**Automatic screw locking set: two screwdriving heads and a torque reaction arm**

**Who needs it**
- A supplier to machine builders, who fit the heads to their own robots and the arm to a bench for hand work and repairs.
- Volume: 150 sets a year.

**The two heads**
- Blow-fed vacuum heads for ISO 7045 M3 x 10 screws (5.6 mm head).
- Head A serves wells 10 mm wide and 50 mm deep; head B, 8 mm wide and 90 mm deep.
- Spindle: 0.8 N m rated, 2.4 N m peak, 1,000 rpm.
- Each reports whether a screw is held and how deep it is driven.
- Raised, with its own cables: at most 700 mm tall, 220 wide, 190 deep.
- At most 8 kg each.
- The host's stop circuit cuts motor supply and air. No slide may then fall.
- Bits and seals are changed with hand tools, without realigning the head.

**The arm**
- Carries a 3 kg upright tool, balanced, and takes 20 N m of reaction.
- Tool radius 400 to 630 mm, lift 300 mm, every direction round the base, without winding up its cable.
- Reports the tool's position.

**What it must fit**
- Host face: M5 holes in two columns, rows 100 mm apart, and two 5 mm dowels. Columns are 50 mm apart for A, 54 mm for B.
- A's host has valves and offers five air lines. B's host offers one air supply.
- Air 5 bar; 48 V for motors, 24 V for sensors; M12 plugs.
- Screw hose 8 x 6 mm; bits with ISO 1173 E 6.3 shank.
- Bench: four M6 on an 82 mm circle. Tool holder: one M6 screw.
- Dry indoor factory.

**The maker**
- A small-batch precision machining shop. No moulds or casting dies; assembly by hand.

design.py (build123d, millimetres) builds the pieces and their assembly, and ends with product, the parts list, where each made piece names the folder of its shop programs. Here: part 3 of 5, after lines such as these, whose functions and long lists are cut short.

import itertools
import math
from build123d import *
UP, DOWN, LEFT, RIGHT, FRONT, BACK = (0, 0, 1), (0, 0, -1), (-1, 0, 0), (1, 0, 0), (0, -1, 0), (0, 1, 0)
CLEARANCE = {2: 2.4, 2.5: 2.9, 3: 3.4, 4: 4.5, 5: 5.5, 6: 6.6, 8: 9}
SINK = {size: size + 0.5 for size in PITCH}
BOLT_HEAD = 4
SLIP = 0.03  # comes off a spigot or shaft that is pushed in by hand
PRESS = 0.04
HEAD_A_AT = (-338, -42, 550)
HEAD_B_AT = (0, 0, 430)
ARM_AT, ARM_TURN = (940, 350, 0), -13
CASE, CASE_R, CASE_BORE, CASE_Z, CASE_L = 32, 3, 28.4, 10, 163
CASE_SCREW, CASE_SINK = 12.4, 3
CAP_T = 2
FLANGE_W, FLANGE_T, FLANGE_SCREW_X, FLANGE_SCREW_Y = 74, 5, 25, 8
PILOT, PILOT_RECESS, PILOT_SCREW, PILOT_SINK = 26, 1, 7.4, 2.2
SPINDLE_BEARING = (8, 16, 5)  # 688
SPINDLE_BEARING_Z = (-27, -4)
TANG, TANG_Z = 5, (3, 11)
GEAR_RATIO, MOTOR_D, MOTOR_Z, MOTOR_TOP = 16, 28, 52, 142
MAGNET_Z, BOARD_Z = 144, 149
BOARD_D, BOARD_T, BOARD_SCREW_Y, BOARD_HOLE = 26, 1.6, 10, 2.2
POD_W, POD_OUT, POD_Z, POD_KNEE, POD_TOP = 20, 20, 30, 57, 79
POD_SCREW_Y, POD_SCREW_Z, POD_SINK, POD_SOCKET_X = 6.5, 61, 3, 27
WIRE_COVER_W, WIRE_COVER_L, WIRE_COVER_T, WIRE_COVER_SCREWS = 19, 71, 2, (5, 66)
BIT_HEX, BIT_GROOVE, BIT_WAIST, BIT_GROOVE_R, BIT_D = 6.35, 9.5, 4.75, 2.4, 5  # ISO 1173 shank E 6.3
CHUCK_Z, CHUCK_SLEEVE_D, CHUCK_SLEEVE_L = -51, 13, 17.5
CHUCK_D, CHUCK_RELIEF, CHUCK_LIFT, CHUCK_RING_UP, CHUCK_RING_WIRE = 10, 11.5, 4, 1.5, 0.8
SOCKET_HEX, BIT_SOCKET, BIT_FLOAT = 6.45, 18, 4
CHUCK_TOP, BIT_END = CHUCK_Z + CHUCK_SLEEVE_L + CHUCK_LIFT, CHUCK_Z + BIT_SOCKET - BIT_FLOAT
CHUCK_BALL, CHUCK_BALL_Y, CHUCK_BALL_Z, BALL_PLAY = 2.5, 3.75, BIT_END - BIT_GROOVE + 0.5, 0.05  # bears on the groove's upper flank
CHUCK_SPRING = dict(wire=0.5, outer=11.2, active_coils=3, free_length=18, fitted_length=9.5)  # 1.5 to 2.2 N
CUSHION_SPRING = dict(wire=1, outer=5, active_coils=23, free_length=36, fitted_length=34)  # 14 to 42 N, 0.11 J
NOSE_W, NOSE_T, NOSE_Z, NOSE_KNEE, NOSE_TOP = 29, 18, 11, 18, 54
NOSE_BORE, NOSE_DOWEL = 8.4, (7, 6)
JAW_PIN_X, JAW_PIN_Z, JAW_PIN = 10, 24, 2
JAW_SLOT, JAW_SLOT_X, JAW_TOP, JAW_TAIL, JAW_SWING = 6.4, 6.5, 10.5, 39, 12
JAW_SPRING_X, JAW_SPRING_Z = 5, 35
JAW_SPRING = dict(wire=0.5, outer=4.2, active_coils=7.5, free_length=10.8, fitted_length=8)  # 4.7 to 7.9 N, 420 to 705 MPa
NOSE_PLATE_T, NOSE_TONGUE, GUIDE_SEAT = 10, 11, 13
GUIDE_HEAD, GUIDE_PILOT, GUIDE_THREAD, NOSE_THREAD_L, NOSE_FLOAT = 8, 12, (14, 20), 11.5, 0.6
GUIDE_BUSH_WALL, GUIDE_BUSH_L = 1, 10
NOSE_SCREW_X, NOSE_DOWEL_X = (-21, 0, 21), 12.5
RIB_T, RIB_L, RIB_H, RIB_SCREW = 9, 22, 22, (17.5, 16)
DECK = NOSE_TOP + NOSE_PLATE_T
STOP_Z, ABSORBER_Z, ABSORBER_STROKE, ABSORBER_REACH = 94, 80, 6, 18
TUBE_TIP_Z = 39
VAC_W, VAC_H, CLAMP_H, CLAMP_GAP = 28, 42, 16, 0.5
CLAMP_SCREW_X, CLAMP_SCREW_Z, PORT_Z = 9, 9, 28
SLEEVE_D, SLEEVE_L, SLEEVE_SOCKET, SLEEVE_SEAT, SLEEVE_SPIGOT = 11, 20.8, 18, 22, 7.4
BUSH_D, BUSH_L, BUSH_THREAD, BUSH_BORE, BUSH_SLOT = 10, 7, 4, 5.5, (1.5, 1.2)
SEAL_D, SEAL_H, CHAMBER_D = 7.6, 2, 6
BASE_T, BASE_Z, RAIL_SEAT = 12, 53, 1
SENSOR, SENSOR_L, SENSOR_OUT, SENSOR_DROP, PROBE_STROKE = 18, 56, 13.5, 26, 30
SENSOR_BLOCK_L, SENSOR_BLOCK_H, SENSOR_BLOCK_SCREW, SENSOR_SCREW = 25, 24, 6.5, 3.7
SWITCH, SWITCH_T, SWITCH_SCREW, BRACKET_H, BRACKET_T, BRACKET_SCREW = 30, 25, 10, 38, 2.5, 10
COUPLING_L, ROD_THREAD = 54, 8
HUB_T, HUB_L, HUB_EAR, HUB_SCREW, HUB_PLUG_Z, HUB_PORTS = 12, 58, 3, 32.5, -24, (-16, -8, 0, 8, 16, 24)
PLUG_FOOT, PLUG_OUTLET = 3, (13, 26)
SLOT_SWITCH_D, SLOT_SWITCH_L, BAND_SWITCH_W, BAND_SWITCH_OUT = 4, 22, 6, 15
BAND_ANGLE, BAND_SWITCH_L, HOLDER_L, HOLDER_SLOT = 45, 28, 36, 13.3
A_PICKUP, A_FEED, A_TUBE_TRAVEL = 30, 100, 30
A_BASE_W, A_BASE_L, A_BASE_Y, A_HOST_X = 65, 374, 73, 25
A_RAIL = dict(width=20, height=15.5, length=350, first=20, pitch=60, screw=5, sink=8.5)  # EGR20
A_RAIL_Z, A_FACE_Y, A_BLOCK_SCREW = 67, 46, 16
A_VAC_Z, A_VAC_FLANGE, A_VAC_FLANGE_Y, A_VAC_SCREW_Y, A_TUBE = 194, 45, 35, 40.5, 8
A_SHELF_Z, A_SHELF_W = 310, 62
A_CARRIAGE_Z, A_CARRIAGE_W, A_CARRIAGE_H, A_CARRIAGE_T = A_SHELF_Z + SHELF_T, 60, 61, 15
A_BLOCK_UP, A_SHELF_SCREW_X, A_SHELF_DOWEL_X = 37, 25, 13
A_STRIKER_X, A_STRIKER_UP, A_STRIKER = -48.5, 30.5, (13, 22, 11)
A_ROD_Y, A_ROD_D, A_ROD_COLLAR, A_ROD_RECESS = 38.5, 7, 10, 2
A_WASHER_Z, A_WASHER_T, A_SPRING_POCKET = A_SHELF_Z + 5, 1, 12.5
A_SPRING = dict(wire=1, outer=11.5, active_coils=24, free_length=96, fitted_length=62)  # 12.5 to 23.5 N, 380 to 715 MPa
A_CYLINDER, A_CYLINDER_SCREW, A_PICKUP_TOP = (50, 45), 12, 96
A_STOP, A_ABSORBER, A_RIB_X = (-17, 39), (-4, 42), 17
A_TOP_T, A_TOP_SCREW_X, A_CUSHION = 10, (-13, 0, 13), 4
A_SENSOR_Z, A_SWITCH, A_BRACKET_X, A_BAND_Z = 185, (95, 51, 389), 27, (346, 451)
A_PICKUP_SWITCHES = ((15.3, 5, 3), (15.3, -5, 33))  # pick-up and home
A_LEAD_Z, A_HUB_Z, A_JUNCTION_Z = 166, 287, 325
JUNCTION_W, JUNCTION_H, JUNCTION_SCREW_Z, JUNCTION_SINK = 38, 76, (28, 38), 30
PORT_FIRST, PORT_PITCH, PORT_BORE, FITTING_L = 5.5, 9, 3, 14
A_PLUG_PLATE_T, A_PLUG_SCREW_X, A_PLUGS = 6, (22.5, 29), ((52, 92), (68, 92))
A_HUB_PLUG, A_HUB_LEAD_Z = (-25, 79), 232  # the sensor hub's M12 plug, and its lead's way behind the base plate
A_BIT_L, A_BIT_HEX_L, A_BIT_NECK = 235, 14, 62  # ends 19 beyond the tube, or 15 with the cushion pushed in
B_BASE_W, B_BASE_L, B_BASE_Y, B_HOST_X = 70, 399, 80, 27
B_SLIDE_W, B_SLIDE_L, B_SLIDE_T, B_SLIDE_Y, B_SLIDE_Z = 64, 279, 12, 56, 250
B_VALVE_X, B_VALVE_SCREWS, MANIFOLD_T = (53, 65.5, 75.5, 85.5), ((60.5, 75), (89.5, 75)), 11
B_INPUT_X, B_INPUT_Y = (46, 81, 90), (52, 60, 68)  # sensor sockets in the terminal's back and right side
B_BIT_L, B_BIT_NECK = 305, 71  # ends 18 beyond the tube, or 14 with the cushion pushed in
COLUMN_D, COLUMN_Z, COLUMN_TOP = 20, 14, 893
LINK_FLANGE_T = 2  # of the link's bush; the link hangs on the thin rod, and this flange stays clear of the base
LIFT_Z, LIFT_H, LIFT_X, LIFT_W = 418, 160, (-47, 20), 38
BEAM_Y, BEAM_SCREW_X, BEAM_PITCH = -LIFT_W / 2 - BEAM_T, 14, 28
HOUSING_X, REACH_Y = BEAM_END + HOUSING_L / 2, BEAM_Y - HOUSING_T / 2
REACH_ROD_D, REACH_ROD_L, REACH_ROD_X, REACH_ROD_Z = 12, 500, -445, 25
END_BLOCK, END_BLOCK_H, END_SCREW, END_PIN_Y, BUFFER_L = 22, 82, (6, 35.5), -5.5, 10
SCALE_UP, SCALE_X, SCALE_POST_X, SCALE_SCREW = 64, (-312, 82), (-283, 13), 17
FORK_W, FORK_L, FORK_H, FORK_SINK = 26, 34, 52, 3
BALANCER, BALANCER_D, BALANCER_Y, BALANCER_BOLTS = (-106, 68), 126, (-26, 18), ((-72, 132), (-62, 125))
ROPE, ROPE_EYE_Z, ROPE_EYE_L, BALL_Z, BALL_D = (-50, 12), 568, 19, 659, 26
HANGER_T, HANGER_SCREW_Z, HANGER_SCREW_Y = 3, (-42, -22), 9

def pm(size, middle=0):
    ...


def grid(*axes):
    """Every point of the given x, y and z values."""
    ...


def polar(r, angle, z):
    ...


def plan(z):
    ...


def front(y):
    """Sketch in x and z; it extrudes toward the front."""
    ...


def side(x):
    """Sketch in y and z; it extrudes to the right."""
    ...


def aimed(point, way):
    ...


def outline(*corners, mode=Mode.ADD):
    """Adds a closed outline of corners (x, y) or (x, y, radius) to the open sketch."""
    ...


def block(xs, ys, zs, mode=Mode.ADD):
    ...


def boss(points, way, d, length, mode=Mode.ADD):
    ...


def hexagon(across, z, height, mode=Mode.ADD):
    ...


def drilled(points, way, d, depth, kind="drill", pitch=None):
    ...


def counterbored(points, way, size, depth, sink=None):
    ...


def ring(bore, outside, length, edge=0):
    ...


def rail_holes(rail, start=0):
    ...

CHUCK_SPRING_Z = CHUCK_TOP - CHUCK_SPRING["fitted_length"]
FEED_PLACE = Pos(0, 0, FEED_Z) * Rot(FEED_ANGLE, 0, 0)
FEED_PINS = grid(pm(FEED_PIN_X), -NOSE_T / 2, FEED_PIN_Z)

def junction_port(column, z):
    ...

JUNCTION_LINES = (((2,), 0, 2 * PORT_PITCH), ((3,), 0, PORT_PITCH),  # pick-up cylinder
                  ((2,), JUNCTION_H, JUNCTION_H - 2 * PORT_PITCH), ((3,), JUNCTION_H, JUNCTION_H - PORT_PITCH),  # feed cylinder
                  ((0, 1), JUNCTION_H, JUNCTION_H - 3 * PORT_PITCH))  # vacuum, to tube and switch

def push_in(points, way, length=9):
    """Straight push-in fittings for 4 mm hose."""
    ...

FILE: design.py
def make_valve_manifold():
    with BuildPart() as part:
        block((42, 94), (21, B_BASE_Y), (0, MANIFOLD_T))
        counterbored([(*point, MANIFOLD_T) for point in B_VALVE_SCREWS], DOWN, 4, MANIFOLD_T)
        push_in([(69, B_BASE_Y, MANIFOLD_T / 2)], BACK)  # air supply
        boss([(57, B_BASE_Y, 8)], BACK, 12, 8)  # M12 plug for the host's cable, high enough for its nut to clear the base plate's ear
        drilled([(57, B_BASE_Y + 8, 8)], FRONT, 9.5, 6)
        drilled(grid(B_INPUT_X, B_BASE_Y, MANIFOLD_T / 2), FRONT, 6, 0.8)
        drilled(grid(94, B_INPUT_Y, MANIFOLD_T / 2), LEFT, 6, 0.8)
    return part.part


def make_valve():
    """Upright slice: spool body with a manual override, coil and plug; two working ports at the back."""
    with BuildPart() as part:
        with BuildSketch(side(-4.8)):
            outline((28, 0), (68, 0), (68, 58), (58, 67), (40, 67), (25, 62), (25, 52), (28, 52), (28, 49), (25, 49), (25, 36), (28, 36),
                    (28, 32), (20, 30), (20, 18), (28, 12))
        extrude(amount=9.6)
        boss(grid(0, 20, (21, 27)), FRONT, 4.5, 2)
        drilled([(0, 25, 42)], BACK, 3.5, 2)
        block(pm(4.8), pm(0.4, 46), (66, 67), Mode.SUBTRACT)
        push_in(grid(0, 68, (14, 30)), BACK)
    return part.part


def make_ejector():
    """Venturi with its own supply valve, filter and silencer."""
    with BuildPart() as part:
        with BuildSketch(side(-7.3)):
            outline((30, 0), (68, 0), (68, 58), (58, 67), (40, 67), (25, 62), (25, 52), (30, 50))
        extrude(amount=14.6)
        boss(grid(0, 30, (10, 40)), FRONT, 11, 10)
        drilled(grid(0, 20, (10, 40)), BACK, 6, 4)
        push_in(grid(0, 68, (14, 30)), BACK)
    return part.part


def make_gearbox():
    """Its square front plate is clamped between flange and case"""
    with BuildPart() as part:
        with BuildSketch(plan(FLANGE_T)):
            RectangleRounded(CASE, CASE, CASE_R)
        extrude(amount=CASE_Z - FLANGE_T)
        boss([(0, 0, CASE_Z)], UP, MOTOR_D, MOTOR_Z - CASE_Z)
        boss([(0, 0, FLANGE_T)], DOWN, 14 - SLIP, 2)
        drilled([(0, 0, 0)], UP, 11.05, MOTOR_Z)
        drilled([(0, 0, 14)], UP, 23, MOTOR_Z)
        drilled(grid(pm(CASE_SCREW), pm(CASE_SCREW), FLANGE_T), UP, CLEARANCE[3], CASE_Z)
    return part.part


def make_planet_carrier():
    with BuildPart() as part:
        boss([(0, 0, TANG_Z[0] + 0.5)], UP, 11, 12)
        boss([(0, 0, 14.1)], UP, 22, MOTOR_Z - 14.2)
        drilled([(0, 0, 20)], UP, 7, MOTOR_Z)
        with BuildSketch(plan(TANG_Z[0])):
            Circle(SPINDLE_BEARING[0] / 2 + 0.05)
            Rectangle(TANG + 0.1, 10, mode=Mode.INTERSECT)
        extrude(amount=TANG_Z[1] - TANG_Z[0] + 0.5, mode=Mode.SUBTRACT)
    return part.part


def make_motor_stator():
    with BuildPart() as part:
        boss([(0, 0, MOTOR_Z)], UP, MOTOR_D, MOTOR_TOP - MOTOR_Z)
        drilled([(0, 0, MOTOR_Z + 8)], UP, 14.6, MOTOR_TOP - MOTOR_Z - 16)
        drilled([(0, 0, MOTOR_Z)], UP, 4.05, MOTOR_TOP)
        boss(grid(0, pm(BOARD_SCREW_Y), MOTOR_TOP), UP, 4, BOARD_Z - MOTOR_TOP)
        drilled(grid(0, pm(BOARD_SCREW_Y), BOARD_Z), DOWN, 2, 5)
    return part.part


def make_motor_rotor():
    with BuildPart() as part:
        boss([(0, 0, MOTOR_Z - 12)], UP, 4, MAGNET_Z - MOTOR_Z + 12)
        boss([(0, 0, MOTOR_Z - 12)], UP, 6, 10)
        boss([(0, 0, MOTOR_Z + 8.1)], UP, 14, MOTOR_TOP - MOTOR_Z - 16.2)
        boss([(0, 0, MAGNET_Z - 1.5)], UP, 8, 3.5)
        drilled([(0, 0, MAGNET_Z)], UP, 6.05, 2)  # centres the magnet
    return part.part


def panel_socket(thread, length, across, barrel, height, poles):
    """Keyed round connector, from the face of its panel."""
    with BuildPart() as part:
        boss([(0, 0, 0)], DOWN, thread, length)
        hexagon(across, 0, 2.5)
        boss([(0, 0, 0)], UP, barrel, height)
        drilled([(0, 0, 4)], UP, barrel - 2.5, height)
        with BuildSketch(plan(4)), PolarLocations(barrel / 5, poles):
            Circle(0.5)
        extrude(amount=height - 5.5)
        block(pm(0.6), (barrel / 2 - 2, barrel / 2 - 1), (4, height - 1))
    return part.part


def bit(length, shank, neck, *grooves):
    """Cross-tip bit, down from the end of its hexagon; below the seal it is necked to 4."""
    with BuildPart() as part:
        with BuildSketch(Plane.XZ):
            outline((0, -length), (0.5, -length), (2, 3 - length), (2, -neck - 2), (BIT_D / 2, -neck), (BIT_D / 2, 0), (0, 0))
        revolve(axis=Axis.Z)
        hexagon(BIT_HEX, 0, -shank)
        with Locations(*((0, 0, -z) for z in grooves)):
            Torus(BIT_WAIST / 2 + BIT_GROOVE_R, BIT_GROOVE_R, mode=Mode.SUBTRACT)
        for x, y in grid(pm(1), pm(1)):
            block((0.4 * x, 3 * x), (0.4 * y, 3 * y), (-length, 4 - length), Mode.SUBTRACT)
    return part.part


def make_link_bush():
    with BuildPart() as part:
        boss([(0, 0, 0)], UP, COLUMN_D + 4 + PRESS, 14)
        boss([(0, 0, 0)], DOWN, 28, LINK_FLANGE_T)
        Hole(COLUMN_D / 2 + 0.03)
    return part.part


def bushing(bore, outside, length):
    return ring(bore + SLIP, outside - 0.01, length, edge=0.5)  # h6 outside


def make_buffer():
    with BuildPart() as part:
        with BuildSketch(Plane.XZ):
            outline((0, -7), (2, -7), (2, 0), (5.5, 0), (5, BUFFER_L, 2.5), (0, BUFFER_L))
        revolve(axis=Axis.Z)
    return part.part


SCALE_Y = REACH_Y + END_PIN_Y
PIN_X = REACH_ROD_X + END_BLOCK / 2


def make_reach_sensor():
    """Linear potentiometer on two clamp feet, about its own axis."""
    near, far = SCALE_X
    with BuildPart() as part:
        with BuildSketch(side(near)) as sketch:
            Rectangle(20, 20)
            chamfer(sketch.vertices(), 2)
        extrude(amount=far - near)
        boss([(near, 0, 0)], LEFT, 22, 12)
        boss([(near, 0, 0)], LEFT, 12, 20)
        boss([(far, 0, 0)], RIGHT, 19, 6)
        boss([(far, 0, 0)], RIGHT, 7, 15)
        for x in SCALE_POST_X:
            block(pm(7, x), (6.5, BEAM_Y - SCALE_Y), pm(SCALE_SCREW + 5))
        drilled(grid(SCALE_POST_X, 0, pm(SCALE_SCREW)), BACK, CLEARANCE[4], 30)
        drilled([(far - 4, 0, 0)], LEFT, 5.1, far - near + 20)
    return part.part


def make_reach_sensor_rod():
    """From the middle of its eye, which sits on the sensor pin."""
    with BuildPart() as part:
        boss([(0, 0, -3)], UP, 13, 6)
        boss([(0, 0, 0)], RIGHT, 5, 425)
        boss([(9, 0, 0)], RIGHT, 8, 12)
        Hole(2.6)
    return part.part


def make_balancer():
    """About its drum's axis; the rope leaves by a hole in the rim."""
    r, (near, far) = BALANCER_D / 2, BALANCER_Y
    bolts = [(x - BALANCER[0], far, z - BALANCER[1]) for x, z in BALANCER_BOLTS]
    with BuildPart() as part:
        boss([(0, far, 0)], FRONT, BALANCER_D, far - near - 2)
        fillet(part.edges().sort_by(Axis.Y)[-1], 3)
        with BuildSketch(front(FORK_W / 2 - 0.1)):
            outline((0, r - 1), (35, 70, 3), (50, 60, 3), (50, 30))
        extrude(amount=FORK_W - 0.2)
        drilled([(0, near, 0)], BACK, BALANCER_D - 6, far - near - 3)
        boss([(0, far, 0)], FRONT, 14, far - near - 2)
        drilled(bolts, FRONT, CLEARANCE[4], far - near)
        drilled([(ROPE[0] - BALANCER[0], ROPE[1], 0)], DOWN, 5, r)
    return part.part


def make_balancer_cover():
    with BuildPart() as part:
        boss([(0, BALANCER_Y[0], 0)], BACK, BALANCER_D - 2, 2)
    return part.part


def make_balancer_knob():
    with BuildPart() as part:
        boss([(0, BALANCER_Y[0], 0)], FRONT, 30, 14)
        fillet(part.edges().sort_by(Axis.Y)[0], 2)
    return part.part


DRUM_R = ROPE[0] - BALANCER[0]


def make_balancer_drum():
    """Rope drum with the spiral spring's room"""
    near, far = BALANCER_Y
    with BuildPart() as part:
        boss([(0, near + 2.1, 0)], BACK, 2 * DRUM_R - 2, far - near - 5.2)
        drilled([(0, near + 5, 0)], BACK, 2 * DRUM_R - 10, far - near - 11)
        drilled([(0, near, 0)], BACK, 14.1, far - near)
    return part.part


def make_rope_ball():
    with BuildPart() as part:
        Sphere(BALL_D / 2)
        Hole(1)
    return part.part


def make_rope_eye():
    """Swaged terminal, from the face that it is screwed to."""
    out = ROPE[0] - LIFT_X[0]
    with BuildPart() as part:
        boss([(0, 0, 0)], LEFT, 10, 5)
        boss([(out, 0, ROPE_EYE_L)], DOWN, 4, 15.3)
        drilled([(0, 0, 0)], LEFT, CLEARANCE[4], 6)
    return part.part

def make_height_sensor():
    """Draw-wire box, down from the middle of its top."""
    with BuildPart() as part:
        with BuildSketch(side(-10)):
            with Locations((0, -21)):
                RectangleRounded(34, 42, 2)
        extrude(amount=24)
        drilled(grid(0, pm(HANGER_SCREW_Y), 0), DOWN, 3, 7)
        drilled([(14, 0, -24)], LEFT, 20, 5)
    return part.part


def make_height_encoder():
    with BuildPart() as part:
        boss([(14, 0, -24)], RIGHT, 38, 36)
        fillet(part.edges().sort_by(Axis.X)[-1], 3)
        boss([(14, 0, -24)], LEFT, 20, 5)
        boss([(40, -11, -35)], (0, -1, -1), 7, 14)
    return part.part


def make_wire_nozzle():
    with BuildPart() as part:
        boss([(0, 0, -42)], DOWN, 10, 16)
        boss([(0, 0, -58)], DOWN, 7, 18)
        drilled([(0, 0, -42)], DOWN, 1.2, 34)
    return part.part


def make_wire_end():
    with BuildPart() as part:
        boss([(0, 0, 0)], UP, 6, 8)
        boss([(0, 0, 0)], DOWN, 3, 7)
    return part.part


# ================================================================ copies, in the order of assembly
places, bodies, joins = {}, {"frame": []}, []
joints, stops, followers, couples, springs, drives, tools, cables = [], [], [], [], [], [], [], []
ORIGIN, HOSE, LEAD = (0, 0, 0), "#d5d9de plastic", "#9a9da2 rubber"
HEAD_A, HEAD_B, ARM = Pos(HEAD_A_AT), Pos(HEAD_B_AT), Pos(ARM_AT) * Rot(0, 0, ARM_TURN)


class Bench:
    """One assembly or sub-assembly: its frame, the body that it belongs to, and its steps."""

    def __init__(self, frame, body):
        self.frame, self.body, self.steps = frame, body, []

    def point(self, point):
        return [round(v, 4) for v in (self.frame * Pos(point)).position]

    def way(self, way):
        return [round(v, 8) for v in (self.frame * Pos(way)).position - self.frame.position]

    def aside(self, at=ORIGIN, body=None):
        return Bench(self.frame * (at if isinstance(at, Location) else Pos(at)), body or self.body)

    def copy(self, piece, at=ORIGIN, body=None):
        places.setdefault(piece, []).append(self.aside(at).frame)
        name = f"{piece}-{len(places[piece])}"
        bodies.setdefault(body or self.body, []).append(name)
        return name

    def step(self, names, way=None, travel=0):
        self.steps.append({"put": names, "from": self.way(way), "travel": travel} if way else {"put": names})
        return names

    def put(self, piece, at=ORIGIN, way=None, travel=0, body=None):
        return self.step([self.copy(piece, at, body)], way, travel)[0]

    def unit(self, fixed, moving, body, at, way=None, travel=0):
        """Both halves of a bought unit; the second moves with the body named."""
        return self.step([self.copy(fixed, at), self.copy(moving, at, body)], way, travel)

    def screws(self, piece, points, way, travel=150, body=None):
        """Fasteners that bear at the points and come from that way."""
        return self.step([self.copy(piece, aimed(point, way), body) for point in points], way, travel)

    def dowels(self, piece, points, way, host, body=None):
        joins.extend([pin, host, "press"] for pin in self.screws(piece, points, way, 50, body))

    def take(self, name, group, way=None, travel=0):
        self.steps.append({"group": name, "steps": group.steps})
        self.step(["@" + name], way, travel)

    def joint(self, name, kind, moves, at, axis, span=None, on=None, **words):
        joints.append({"name": name, "type": kind, "on": on or self.body, "moves": moves, "at": self.point(at), "axis": self.way(axis),
                       **({"range": span} if span else {}), **words})

    def cable(self, d, finish, *through):
        cables.append({"d": d, "finish": finish, "through": [[body, self.point(at), self.way(way)] for body, at, way in through]})


def stop(joint, at, *between):
    stops.append({"joint": joint, "at": at, "between": list(between)})


def follower(joint, toward, *between):
    followers.append({"joint": joint, "between": list(between), "toward": toward})


def build_chuck(head, b, housing):
    """Spindle with its ball, sleeve and springs. The lower bearing is pressed on first, by its inner ring, with the bare chuck end on the anvil."""
    cushion, collar = f"{head} cushion", f"{head} chuck sleeve"
    spindle, shoulder = b.put("Spindle"), (0, 0, SPINDLE_BEARING_Z[0])
    bearing = b.step([b.copy("Spindle bearing outer", shoulder, housing), b.copy("Spindle bearing inner", shoulder)], UP, 45)
    keeper = b.put("Chuck spring", (0, 0, CHUCK_SPRING_Z), DOWN, 30)
    ball = b.put("Chuck ball", (0, CHUCK_BALL_Y, CHUCK_BALL_Z), BACK, 10, cushion)
    sleeve = b.put("Chuck sleeve", (0, 0, CHUCK_Z), DOWN, 30, collar)
    clip = b.put("Chuck ring", (0, 0, CHUCK_Z + CHUCK_RING_UP + CHUCK_RING_WIRE / 2), DOWN, 10)
    buffer = b.put("Cushion spring", (0, 0, BIT_END), DOWN, 60)
    joins.append([clip, spindle, "snap"])
    for body, spring, z, winding, travel in ((collar, keeper, CHUCK_SPRING_Z, CHUCK_SPRING, CHUCK_LIFT), (cushion, buffer, BIT_END, CUSHION_SPRING, BIT_FLOAT)):
        b.joint(body, "slide", body, (0, 0, CHUCK_BALL_Z + BIT_FLOAT), UP, [0, travel])
        springs.append({"copy": spring, "from": [body, b.point((0, 0, z))], "to": [b.body, b.point((0, 0, z + winding["fitted_length"]))]})
    stop(collar, 0, sleeve, clip)
    stop(collar, CHUCK_LIFT, sleeve, spindle)
    stop(cushion, 0, ball, spindle)
    stop(cushion, BIT_FLOAT, f"Bit {head}-1", spindle)
    return spindle, bearing


def build_driver(head, b):
    spin, rotor = f"{head} spindle", f"{head} rotor"
    nose = b.put("Driver nose")
    chuck = b.aside(body=spin)
    spindle, lower = build_chuck(head, chuck, b.body)
    b.take(f"{head} chuck", chuck, DOWN, 70)  # a tube over the chuck presses on the outer ring
    upper = b.unit("Spindle bearing outer", "Spindle bearing inner", spin, (0, 0, SPINDLE_BEARING_Z[1]), UP, 20)  # by both rings; nose and spindle stand on a stepped anvil
    clip = b.put("Spindle clip", (0, 0, PILOT_RECESS), LEFT, 30, spin)
    b.put("Driver flange", ORIGIN, UP, 30)
    b.screws("Screw M2x6", grid(pm(PILOT_SCREW), pm(PILOT_SCREW), FLANGE_T - PILOT_SINK), UP)
    _, carrier, stator, armature = b.step([b.copy("Gearbox"), b.copy("Planet carrier", body=spin),
                                           b.copy("Motor stator"), b.copy("Motor rotor", body=rotor)], UP, 30)
    magnet = b.put("Magnet", (0, 0, MAGNET_Z), UP, 20, rotor)
    b.put("Encoder board", Pos(0, 0, BOARD_Z + BOARD_T) * Rot(180, 0, 0), UP, 20)
    b.screws("Screw M2x6", grid(0, pm(BOARD_SCREW_Y), BOARD_Z + BOARD_T), UP)
    b.put("Driver case", (0, 0, CASE_Z), UP, 170)
    b.screws("Screw M3x12", grid(pm(CASE_SCREW), pm(CASE_SCREW), CASE_SINK), DOWN)
    b.put("Wire cover", (CASE / 2, 0, POD_TOP), RIGHT, 40)
    b.screws("Screw M2x5", grid(CASE / 2 + WIRE_COVER_T, pm(POD_SCREW_Y), [POD_TOP + z for z in WIRE_COVER_SCREWS]), RIGHT)
    pod = b.aside()  # its socket goes in first; the motor's lead is plugged onto it as the pod comes to the case
    pod.put("Driver pod")
    pod.put("Power socket", (POD_SOCKET_X, 0, POD_TOP), UP, 20)
    b.take(f"{head} pod", pod, RIGHT, 40)
    b.screws("Screw M2x20", grid(CASE / 2 + POD_OUT - POD_SINK, pm(POD_SCREW_Y), POD_SCREW_Z), RIGHT)
    lid = b.aside((0, 0, CASE_Z + CASE_L))
    lid.put("Driver cap")
    lid.put("Socket M12", (0, 0, CAP_T), UP, 20)
    lid.screws("Nut M12x1", [ORIGIN], DOWN)
    b.take(f"{head} driver cap", lid, UP, 30)
    b.screws("Button screw M2.5x8", grid(pm(CASE_SCREW), pm(CASE_SCREW), CASE_Z + CASE_L + CAP_T), UP)
    tip = b.put(f"Bit {head}", (0, 0, BIT_END), DOWN, 30, f"{head} cushion")
    count = len(places["Chuck ball"])
    b.steps[-1]["aside"] = {f"Chuck sleeve-{count}": b.way((0, 0, CHUCK_LIFT)), f"Chuck ball-{count}": b.way((0, (BIT_HEX + CHUCK_BALL) / 2 - CHUCK_BALL_Y, 0))}
    for outer, inner in (lower, upper):
        joins.extend([[outer, nose, "press"], [inner, spindle, "press"]])
    joins.extend([[magnet, armature, "glue"], [clip, spindle, "snap"]])
    b.joint(spin, "hinge", spin, (0, 0, -18), UP)
    b.joint(rotor, "hinge", rotor, (0, 0, (MOTOR_Z + MOTOR_TOP) / 2), UP)
    couples.append({"follows": rotor, "drive": spin, "ratio": GEAR_RATIO, "between": [armature, carrier], "unit": True})
    drives.append({"joint": spin, "by": [stator, armature], "rated": 0.8, "peak": 2.4, "speed": 6000})
    fixed, wall, lid_z = b.body, CASE / 2 - 0.95, CASE_Z + CASE_L
    b.cable(1.5, "red plastic", (fixed, (7, 0, MOTOR_TOP), UP), (fixed, (11, 0, MOTOR_TOP + 4.5), RIGHT), (fixed, (wall, 0, MOTOR_TOP), DOWN),
            (fixed, (wall, 0, POD_TOP - 7), DOWN), (fixed, (21, 0, POD_TOP - 13), RIGHT), (fixed, (POD_SOCKET_X, 0, POD_TOP - 6), UP))
    b.cable(3, LEAD, (fixed, (0, 0, BOARD_Z + BOARD_T), UP), (fixed, (0, 0, lid_z - 6), UP))
    tools.append({"on": tip, "at": b.point((0, 0, BIT_END - {"A": A_BIT_L, "B": B_BIT_L}[head])), "payload_kg": 0.01})


def build_nose(head, b, plate, stop_at, absorber_at, tube):
    """Nose plate with the nose, its stop bolt and its shock absorber."""
    nose = b.aside()
    body = nose.put("Nose body")
    nose.dowels("Dowel 2x6", [(x, y + 3, z) for x, y, z in FEED_PINS], FRONT, body)
    joins.append([nose.put("Feed pipe", FEED_PLACE, FRONT, 30), body, "braze"])
    for hand, turn in (("right", 0), ("left", 180)):
        jaw, half = f"{head} {hand} jaw", nose.aside(Rot(0, 0, turn))
        half.steps = nose.steps
        foot, tail = (JAW_SPRING_X, 0, JAW_SPRING_Z), (JAW_SPRING_X + JAW_SPRING["fitted_length"], 0, JAW_SPRING_Z)
        spring = half.put("Jaw spring", aimed(foot, RIGHT), RIGHT, 20)
        lever = half.put("Jaw", ORIGIN, RIGHT, 20, jaw)
        half.joint(jaw, "hinge", jaw, (JAW_PIN_X, 0, JAW_PIN_Z), FRONT, [0, JAW_SWING])
        springs.append({"copy": spring, "from": ["frame", half.point(foot)], "to": [jaw, half.point(tail)]})
        follower(jaw, -1, lever, tube)
        stop(jaw, JAW_SWING, lever, body)
    nose.dowels("Spring pin 2x18", grid(pm(JAW_PIN_X), -NOSE_T / 2, JAW_PIN_Z), BACK, body)
    nose.dowels("Dowel 2x8", [(*NOSE_DOWEL, NOSE_TOP - 4)], UP, body)
    b.put(plate, (0, 0, NOSE_TOP))
    b.take(f"{head} nose", nose, DOWN, 60)
    guide = b.aside((0, 0, DECK))
    sleeve = guide.put(f"Guide sleeve {head}")
    joins.append([guide.put(f"Guide bush {head}", (0, 0, GUIDE_HEAD - GUIDE_BUSH_L), UP, 20), sleeve, "press"])
    b.take(f"{head} guide", guide, UP, 50)
    bolt, = b.screws("Stop bolt M6x40", [(*stop_at, STOP_Z - BOLT_HEAD)], UP)
    b.screws("Nut M6", [(*stop_at, NOSE_TOP)], DOWN)
    cushion = b.aside()
    _, plunger = cushion.unit("Shock absorber", "Absorber plunger", f"{head} lower plunger", (*absorber_at, ABSORBER_Z))
    cushion.put("Nut M8x1", (*absorber_at, DECK), DOWN, 60)
    b.take(f"{head} lower absorber", cushion, UP, 80)
    b.joint(f"{head} lower absorber", "slide", f"{head} lower plunger", (*absorber_at, ABSORBER_Z), DOWN, [0, ABSORBER_STROKE])
    return bolt, plunger


def build_vacuum_block(head, b):
    body = b.put(f"Vacuum block {head}")
    b.put("Bit seal", (0, 0, VAC_H - BUSH_L - SEAL_H + 0.75), UP, 20)
    b.put("Bit bush", (0, 0, VAC_H - BUSH_L), UP, 20)
    b.put("Sleeve seal", (0, 0, (SLEEVE_L + SLEEVE_SEAT) / 2), DOWN, 30)
    pipe = b.aside()
    sleeve = pipe.put(f"Tube sleeve {head}")
    tube = pipe.put(f"Vacuum tube {head}", (0, 0, TUBE_TIP_Z - {"A": A_VAC_Z, "B": B_SLIDE_Z}[head]), DOWN, 30)
    b.take(f"{head} tube", pipe, DOWN, 30)
    clamp = b.put("Tube clamp", ORIGIN, FRONT, 20)
    b.screws("Screw M4x16", grid(pm(CLAMP_SCREW_X), SINK[4] - VAC_W / 2, CLAMP_SCREW_Z), FRONT)
    joins.extend([[tube, sleeve, "glue"], [clamp, sleeve, "clamp"]])
    return body, tube


def fit_depth_sensor(head, b, edge, base_y, z, striker):
    holder, at = b.aside((edge, base_y + BASE_T / 2, z)), (-SENSOR_OUT, -(BASE_T + SENSOR) / 2, -SENSOR_DROP)
    holder.put("Sensor block")
    _, probe = holder.unit("Depth sensor", "Depth probe", f"{head} probe", at, FRONT, 20)
    holder.screws("Screw M3x12", grid(pm(SENSOR_SCREW, -SENSOR_OUT), BASE_T / 2 - SINK[3], 0), BACK)
    holder.joint(f"{head} depth", "slide", f"{head} probe", (*at[:2], SENSOR_L - SENSOR_DROP), DOWN, [0, PROBE_STROKE])
    follower(f"{head} depth", -1, probe, striker)
    b.take(f"{head} depth sensor", holder, LEFT, 60)
    b.screws("Screw M4x30", grid(edge - SENSOR_BLOCK_L + SINK[4], base_y + BASE_T / 2, pm(SENSOR_BLOCK_SCREW, z)), LEFT)


def fit_pressure_switch(b, at):
    x, y, z = at
    b.step([b.copy("Pressure switch", at), b.copy("Switch display", at)], FRONT, 120)
    b.screws("Button screw M3x6", [(x + s, y + BRACKET_T, z + s) for s in pm(SWITCH_SCREW)], BACK)
    b.put("Elbow", Pos(x, y + 10, z) * Rot(-90, 0, -90), BACK, 40)


def fit_band(b, cylinder, place):
    band = b.copy("Switch band", place)
    b.steps.append({"put": [band], "in_place": "wound"})
    joins.append([band, cylinder, "clamp"])


def fit_band_switch(b, cylinder, at, upside_down=False):
    place = Pos(at) * Rot(0, 0, BAND_ANGLE) * Rot(180 * upside_down, 0, 0)
    b.put("Band switch", place, polar(1, BAND_ANGLE, 0), 12)
    fit_band(b, cylinder, place)


def fit_slot_switches(b, host, points, travel):
    for point in points:
        joins.append([b.put("Slot switch", point, UP, travel), host, "clamp"])


def fit_hub(b, piece, at):
    hub = b.aside(at)
    hub.steps = b.steps
    hub.put(piece, ORIGIN, RIGHT, 30)
    hub.screws("Screw M3x10", grid(HUB_EAR, 0, pm(HUB_SCREW)), RIGHT)


def fit_base_plug(b, piece, at):
    plug = b.aside(at)
    plug.steps = b.steps
    plug.put(piece, ORIGIN, BACK, 60)
    plug.screws("Screw M4x10", [(0, 0, PLUG_FOOT)], UP)


def lay_driver_cables(b, carriage, flange_z, pod_x, plugs, deck, crest):
    """Drag-chain grade encoder and motor cables, in two arches high enough for the whole stroke"""
    sockets = ((0, flange_z + CASE_Z + CASE_L + CAP_T + 9), (pod_x, flange_z + POD_TOP + 7))
    for piece, (x, z), (far_x, y) in zip(("Signal plug", "Power plug"), sockets, plugs):
        fit_base_plug(b, piece, (far_x, y, deck))
        far_y, spring_line = y + PLUG_OUTLET[0], crest - 40
        b.cable(5, LEAD, (carriage, (x, 0, z), UP), ("frame", (x, 0, spring_line), UP), ("frame", ((x + far_x) / 2, far_y / 2, crest), (far_x - x, far_y, 0)),
                ("frame", (far_x, far_y, spring_line), DOWN), ("frame", (far_x, far_y, deck + PLUG_OUTLET[1]), DOWN))


def fit_floating_joint(head, b, at, z, engaged, body):
    """Its stud sets the carriage's height, and a nut locks it."""
    pair = b.aside((*at, z), body)
    pair.put("Floating joint")
    pair.put("Nut M5", (0, 0, engaged), DOWN, 20)
    b.take(f"{head} floating joint", pair, UP, 20)


def fit_nose_plate(head, b, group, base_y, rib_x):
    group.put("Nose rib", (rib_x, base_y, DECK), UP, 30)
    group.screws("Screw M4x12", [(rib_x, base_y - RIB_SCREW[0], NOSE_TOP + SINK[4])], DOWN)
    b.take(f"{head} nose plate", group, DOWN, 220)
    z = NOSE_TOP + NOSE_PLATE_T / 2
    b.dowels("Dowel 4x20", grid(pm(NOSE_DOWEL_X), base_y + BASE_T - 20, z), BACK, f"Base plate {head}-1")
    b.screws("Screw M4x16", grid(NOSE_SCREW_X, base_y + BASE_T - SINK[4], z) + [(rib_x, base_y + BASE_T - SINK[4], DECK + RIB_SCREW[1])], BACK)


def build_head_a():
    b, slide, carriage, rods = Bench(HEAD_A, "frame"), "A vacuum slide", "A carriage", "A rods"
    floor, middle = A_BASE_Y + RAIL_SEAT, A_BASE_Y + BASE_T / 2
    b.put("Base plate A", (0, A_BASE_Y, BASE_Z))
    b.put("Rail 20", (0, floor, A_RAIL_Z), FRONT, 20)
    b.screws("Screw M5x16", grid(0, floor - A_RAIL["height"] + A_RAIL["sink"], rail_holes(A_RAIL, A_RAIL_Z)), FRONT)
    b.put("Short block 20", (0, floor, A_VAC_Z + VAC_H / 2), UP, 260, slide)
    b.put("Long block 20", (0, floor, A_CARRIAGE_Z + A_BLOCK_UP), UP, 120, carriage)

    vacuum = b.aside((0, 0, A_VAC_Z), slide)
    vacuum_block, tube = build_vacuum_block("A", vacuum)
    rod = vacuum.put("Guide rod", (0, A_ROD_Y, VAC_H - A_ROD_RECESS), UP, 20)
    b.take("A vacuum group", vacuum, FRONT, 40)
    b.screws("Screw M5x12", grid(pm(A_BLOCK_SCREW), A_VAC_SCREW_Y, A_VAC_Z + VAC_H / 2), FRONT, body=slide)
    b.put("Elbow", Pos(0, -VAC_W / 2, A_VAC_Z + PORT_Z) * Rot(90, 0, 0), FRONT, 20, slide)

    c = b.aside(body=carriage)
    c.steps = b.steps
    shelf = c.put("Shelf A", (0, 0, A_SHELF_Z), UP, 140)
    washer = b.put("Washer M4", (0, A_ROD_Y, A_WASHER_Z), UP, 120, slide)
    foot = (0, A_ROD_Y, A_WASHER_Z + A_WASHER_T)
    b.screws("Screw M4x8", [foot], UP, body=slide)
    spring = c.put("Tube spring", foot, UP, 120)
    plate = c.put("Carriage A", (0, 0, A_CARRIAGE_Z), UP, 120)
    c.dowels("Dowel 4x20", grid(pm(A_SHELF_DOWEL_X), A_ROD_Y, A_SHELF_Z + 20), DOWN, shelf)
    c.screws("Screw M4x16", grid(pm(A_SHELF_SCREW_X), A_ROD_Y, A_SHELF_Z + SINK[4]), DOWN, 60)
    c.screws("Screw M5x16", grid(pm(A_BLOCK_SCREW), A_FACE_Y - A_CARRIAGE_T + SINK[5], pm(A_BLOCK_SCREW, A_CARRIAGE_Z + A_BLOCK_UP)), FRONT)
    striker = c.put("Striker A", (A_STRIKER_X, A_FACE_Y, A_CARRIAGE_Z + A_STRIKER_UP), LEFT, 30)
    c.screws("Screw M4x20", [(A_STRIKER_X, A_FACE_Y - A_CARRIAGE_T + SINK[4], A_CARRIAGE_Z + A_STRIKER_UP)], FRONT)

    nose = b.aside()
    bolt, lower = build_nose("A", nose, "Nose plate A", A_STOP, A_ABSORBER, tube)
    pickup = nose.unit("Pickup cylinder", "Pickup piston", rods, (*A_CYLINDER, DECK), UP, 50)
    nose.screws("Screw M5x12", [(A_CYLINDER[0] + s, A_CYLINDER[1] + s, NOSE_TOP + SINK[5]) for s in pm(A_CYLINDER_SCREW)], DOWN)
    fit_slot_switches(nose, pickup[0], [Vector(*A_CYLINDER, DECK) + point for point in A_PICKUP_SWITCHES], 70)
    fit_floating_joint("A", nose, A_CYLINDER, A_COUPLING_Z, ROD_THREAD, rods)
    fit_nose_plate("A", b, nose, A_BASE_Y, A_RIB_X)
    feed = c.unit("Feed cylinder", "Feed piston", rods, (*A_CYLINDER, A_CARRIAGE_Z), UP, 250)
    for z in A_BAND_Z:
        fit_band_switch(c, feed[0], (*A_CYLINDER, z), upside_down=z == A_BAND_Z[1])

    top, rest = BASE_Z + A_BASE_L, A_CARRIAGE_Z + A_CARRIAGE_H + ABSORBER_REACH
    cushion = b.aside()
    cushion.put("Top bracket", (0, 0, top))
    _, upper = cushion.step([b.copy("Shock absorber", aimed((*A_ABSORBER, rest - A_CUSHION), DOWN)),
                             b.copy("Absorber plunger", aimed((*A_ABSORBER, rest), DOWN), "A upper plunger")], DOWN, 80)
    cushion.screws("Nut M8x1", [(*A_ABSORBER, top + A_TOP_T)], UP)
    b.take("A top bracket", cushion, UP, 70)
    b.screws("Screw M4x12", grid(A_TOP_SCREW_X, middle, top + A_TOP_T - SINK[4]), UP)

    b.put("Switch bracket A", (0, 0, A_SWITCH[2]), RIGHT, 60)
    b.screws("Button screw M3x8", grid(A_BRACKET_X, A_BASE_Y - BRACKET_T, pm(BRACKET_SCREW, A_SWITCH[2])), FRONT, 20)
    fit_pressure_switch(b, A_SWITCH)
    fit_depth_sensor("A", b, -A_BASE_W / 2, A_BASE_Y, A_SENSOR_Z, striker)
    edge = A_BASE_W / 2
    fit_hub(b, "Sensor hub", (edge, middle, A_HUB_Z))
    junction = b.aside((edge, middle, A_JUNCTION_Z))
    junction.put("Junction block")
    for columns, end, z in JUNCTION_LINES:
        junction.screws("Fitting", [junction_port(column, end) for column in columns], UP if end else DOWN)
        junction.screws("Fitting", [(JUNCTION_W, 0, z)], RIGHT)
    b.take("A junction", junction, BACK, 30)
    b.screws("Screw M4x16", grid(edge + JUNCTION_W - JUNCTION_SINK, middle, [A_JUNCTION_Z + z for z in JUNCTION_SCREW_Z]), RIGHT)
    b.put("Plug plate", (0, 0, top), UP, 20)
    b.screws("Screw M3x12", grid(A_PLUG_SCREW_X, middle, top + A_PLUG_PLATE_T), UP)
    fit_base_plug(b, "Sensor plug", (*A_HUB_PLUG, top + A_TOP_T))
    lay_driver_cables(b, carriage, A_CARRIAGE_Z, POD_SOCKET_X, A_PLUGS, top + A_PLUG_PLATE_T, 552)

    driver = b.aside((0, 0, A_CARRIAGE_Z), carriage)
    build_driver("A", driver)
    b.take("A driver", driver, UP, 430)
    c.screws("Screw M4x12", grid(pm(FLANGE_SCREW_X), pm(FLANGE_SCREW_Y), A_SHELF_Z + SINK[4]), DOWN)

    b.joint("A pickup", "slide", rods, (*A_CYLINDER, DECK + 55), DOWN, [0, A_PICKUP])
    b.joint("A feed", "slide", carriage, (*A_CYLINDER, A_CARRIAGE_Z), DOWN, [0, A_FEED], on=rods)
    c.joint("A tube", "slide", slide, (0, A_ROD_Y, A_SHELF_Z), UP, [0, A_TUBE_TRAVEL])
    b.joint("A upper absorber", "slide", "A upper plunger", (*A_ABSORBER, rest), UP, [-A_CUSHION, ABSORBER_STROKE - A_CUSHION])
    stop("A tube", 0, washer, shelf)
    stop("A tube", A_TUBE_TRAVEL, rod, shelf)
    follower("A tube", -1, vacuum_block, bolt)
    follower("A lower absorber", -1, lower, vacuum_block)
    follower("A upper absorber", -1, upper, plate)
    springs.append({"copy": spring, "from": [slide, b.point(foot)], "to": [carriage, b.point((0, A_ROD_Y, foot[2] + A_SPRING["fitted_length"]))]})
    drives.append({"joint": "A pickup", "by": pickup, "rated": 118, "peak": 141, "speed": 200})  # rod side at 5 and 6 bar; the throttles set the speeds
    drives.append({"joint": "A feed", "by": feed[::-1], "rated": 86, "peak": 104, "speed": 300})

    # Hoses to the junction block. The loops over the top sink by half the stroke and stay clear of the switch's bracket
    f, under, over = "frame", A_JUNCTION_Z - FITTING_L + 2, A_JUNCTION_Z + JUNCTION_H + FITTING_L - 2
    x0, x1, x2, x3 = (edge + junction_port(column, 0)[0] for column in range(4))
    b.cable(4, HOSE, (f, (58, 70, 114), RIGHT), (f, (72, 79, 134), UP), (f, (72, 80, 262), UP), (f, (x2, middle, under), UP))
    b.cable(4, HOSE, (f, (58, 70, 74), RIGHT), (f, (77, 80, 96), UP), (f, (77, 80, 266), UP), (f, (x3, middle, under), UP))
    b.cable(4, HOSE, (carriage, (50, 60, 339), UP), (carriage, (58, 63, 385), UP), (carriage, (64, 64, 450), UP), (f, (78, 64, 490), UP),
            (f, (71, 72, 502), (-1, 1, 0)), (f, (x3, middle, 488), DOWN), (f, (x3, middle, over), DOWN))
    b.cable(4, HOSE, (carriage, (50, 60, 478), UP), (f, (48, 56, 490), UP), (f, (52, 67, 502), (0.3, 1, 0)), (f, (x2, middle, 488), DOWN), (f, (x2, middle, over), DOWN))
    b.cable(4, HOSE, (slide, (20, -24, 222), RIGHT), (slide, (38, -10, 224), BACK), (slide, (29, 30, 228), BACK), (slide, (29, 63, 255), UP),
            (f, (29, 63, 420), UP), (f, (27, 57, 480), UP), (f, (32, 68, 493), (0.5, 1, 0)), (f, (x0, middle, 480), DOWN), (f, (x0, middle, over), DOWN))
    b.cable(4, HOSE, (f, (95, 71, 410), UP), (f, (84, 73, 438), (-1, 0, 1)), (f, (60, 74, 443), LEFT), (f, (x1, middle, 428), DOWN), (f, (x1, middle, over), DOWN))

    # Leads to the hub; those of the feed cylinder's switches hang in loops
    def lead(port, *way):
        b.cable(2.5, LEAD, *way, (f, (edge + HUB_T - 5, middle, A_HUB_Z + HUB_PORTS[port]), LEFT))

    lead(0, (f, (-46, A_BASE_Y, A_LEAD_Z), BACK), (f, (-35, 83, A_LEAD_Z), RIGHT), (f, (56, 83, A_LEAD_Z), RIGHT), (f, (67, 80, A_LEAD_Z + 12), UP), (f, (67, 73, 260), UP))
    for port, (x, y, z) in enumerate(A_PICKUP_SWITCHES, 1):
        x, y = A_CYLINDER[0] + x, A_CYLINDER[1] + y
        lead(port, (f, (x, y, DECK + z + SLOT_SWITCH_L), UP), (f, (x, y, DECK + 64), UP), (f, (70 + 3 * port, 74, 165), UP), (f, (70 + 3 * port, 74, 258 + 8 * port), UP))
    lead(3, (carriage, (60.6, 55.6, 352), (1, 1, -1)), (carriage, (66, 60, 335), DOWN), (carriage, (66, 60, 255), DOWN), (f, (54, 74, 255), UP), (f, (54, 74, 285), UP))
    lead(4, (carriage, (60.6, 55.6, 434), (1, 1, -1)), (carriage, (68, 57, 415), DOWN), (carriage, (70, 57, 260), DOWN), (f, (58, 73, 260), UP), (f, (56, 73, 293), UP))
    lead(5, (f, (95, 44, 374), DOWN), (f, (78, 66, 322), (-0.4, 0.4, -1)), (f, (58, 71, 308), LEFT))

    # The hub's own lead passes behind the base plate and climbs its free left side to the M12 plug
    x, y = A_HUB_PLUG
    b.cable(4, LEAD, (f, (edge + HUB_T + 2, middle, A_HUB_Z + HUB_PLUG_Z), RIGHT), (f, (60, 81, 247), DOWN), (f, (edge + 3, 82.5, A_HUB_LEAD_Z), LEFT),
            (f, (-edge - 3, 82.5, A_HUB_LEAD_Z), LEFT), (f, (-48, 79, 250), UP), (f, (-48, 79, 455), UP), (f, (-36.5, 85.5, 476), (23, 13, 0)),
            (f, (x, y + PLUG_OUTLET[0], top + A_TOP_T + PLUG_OUTLET[1]), DOWN))
    return b
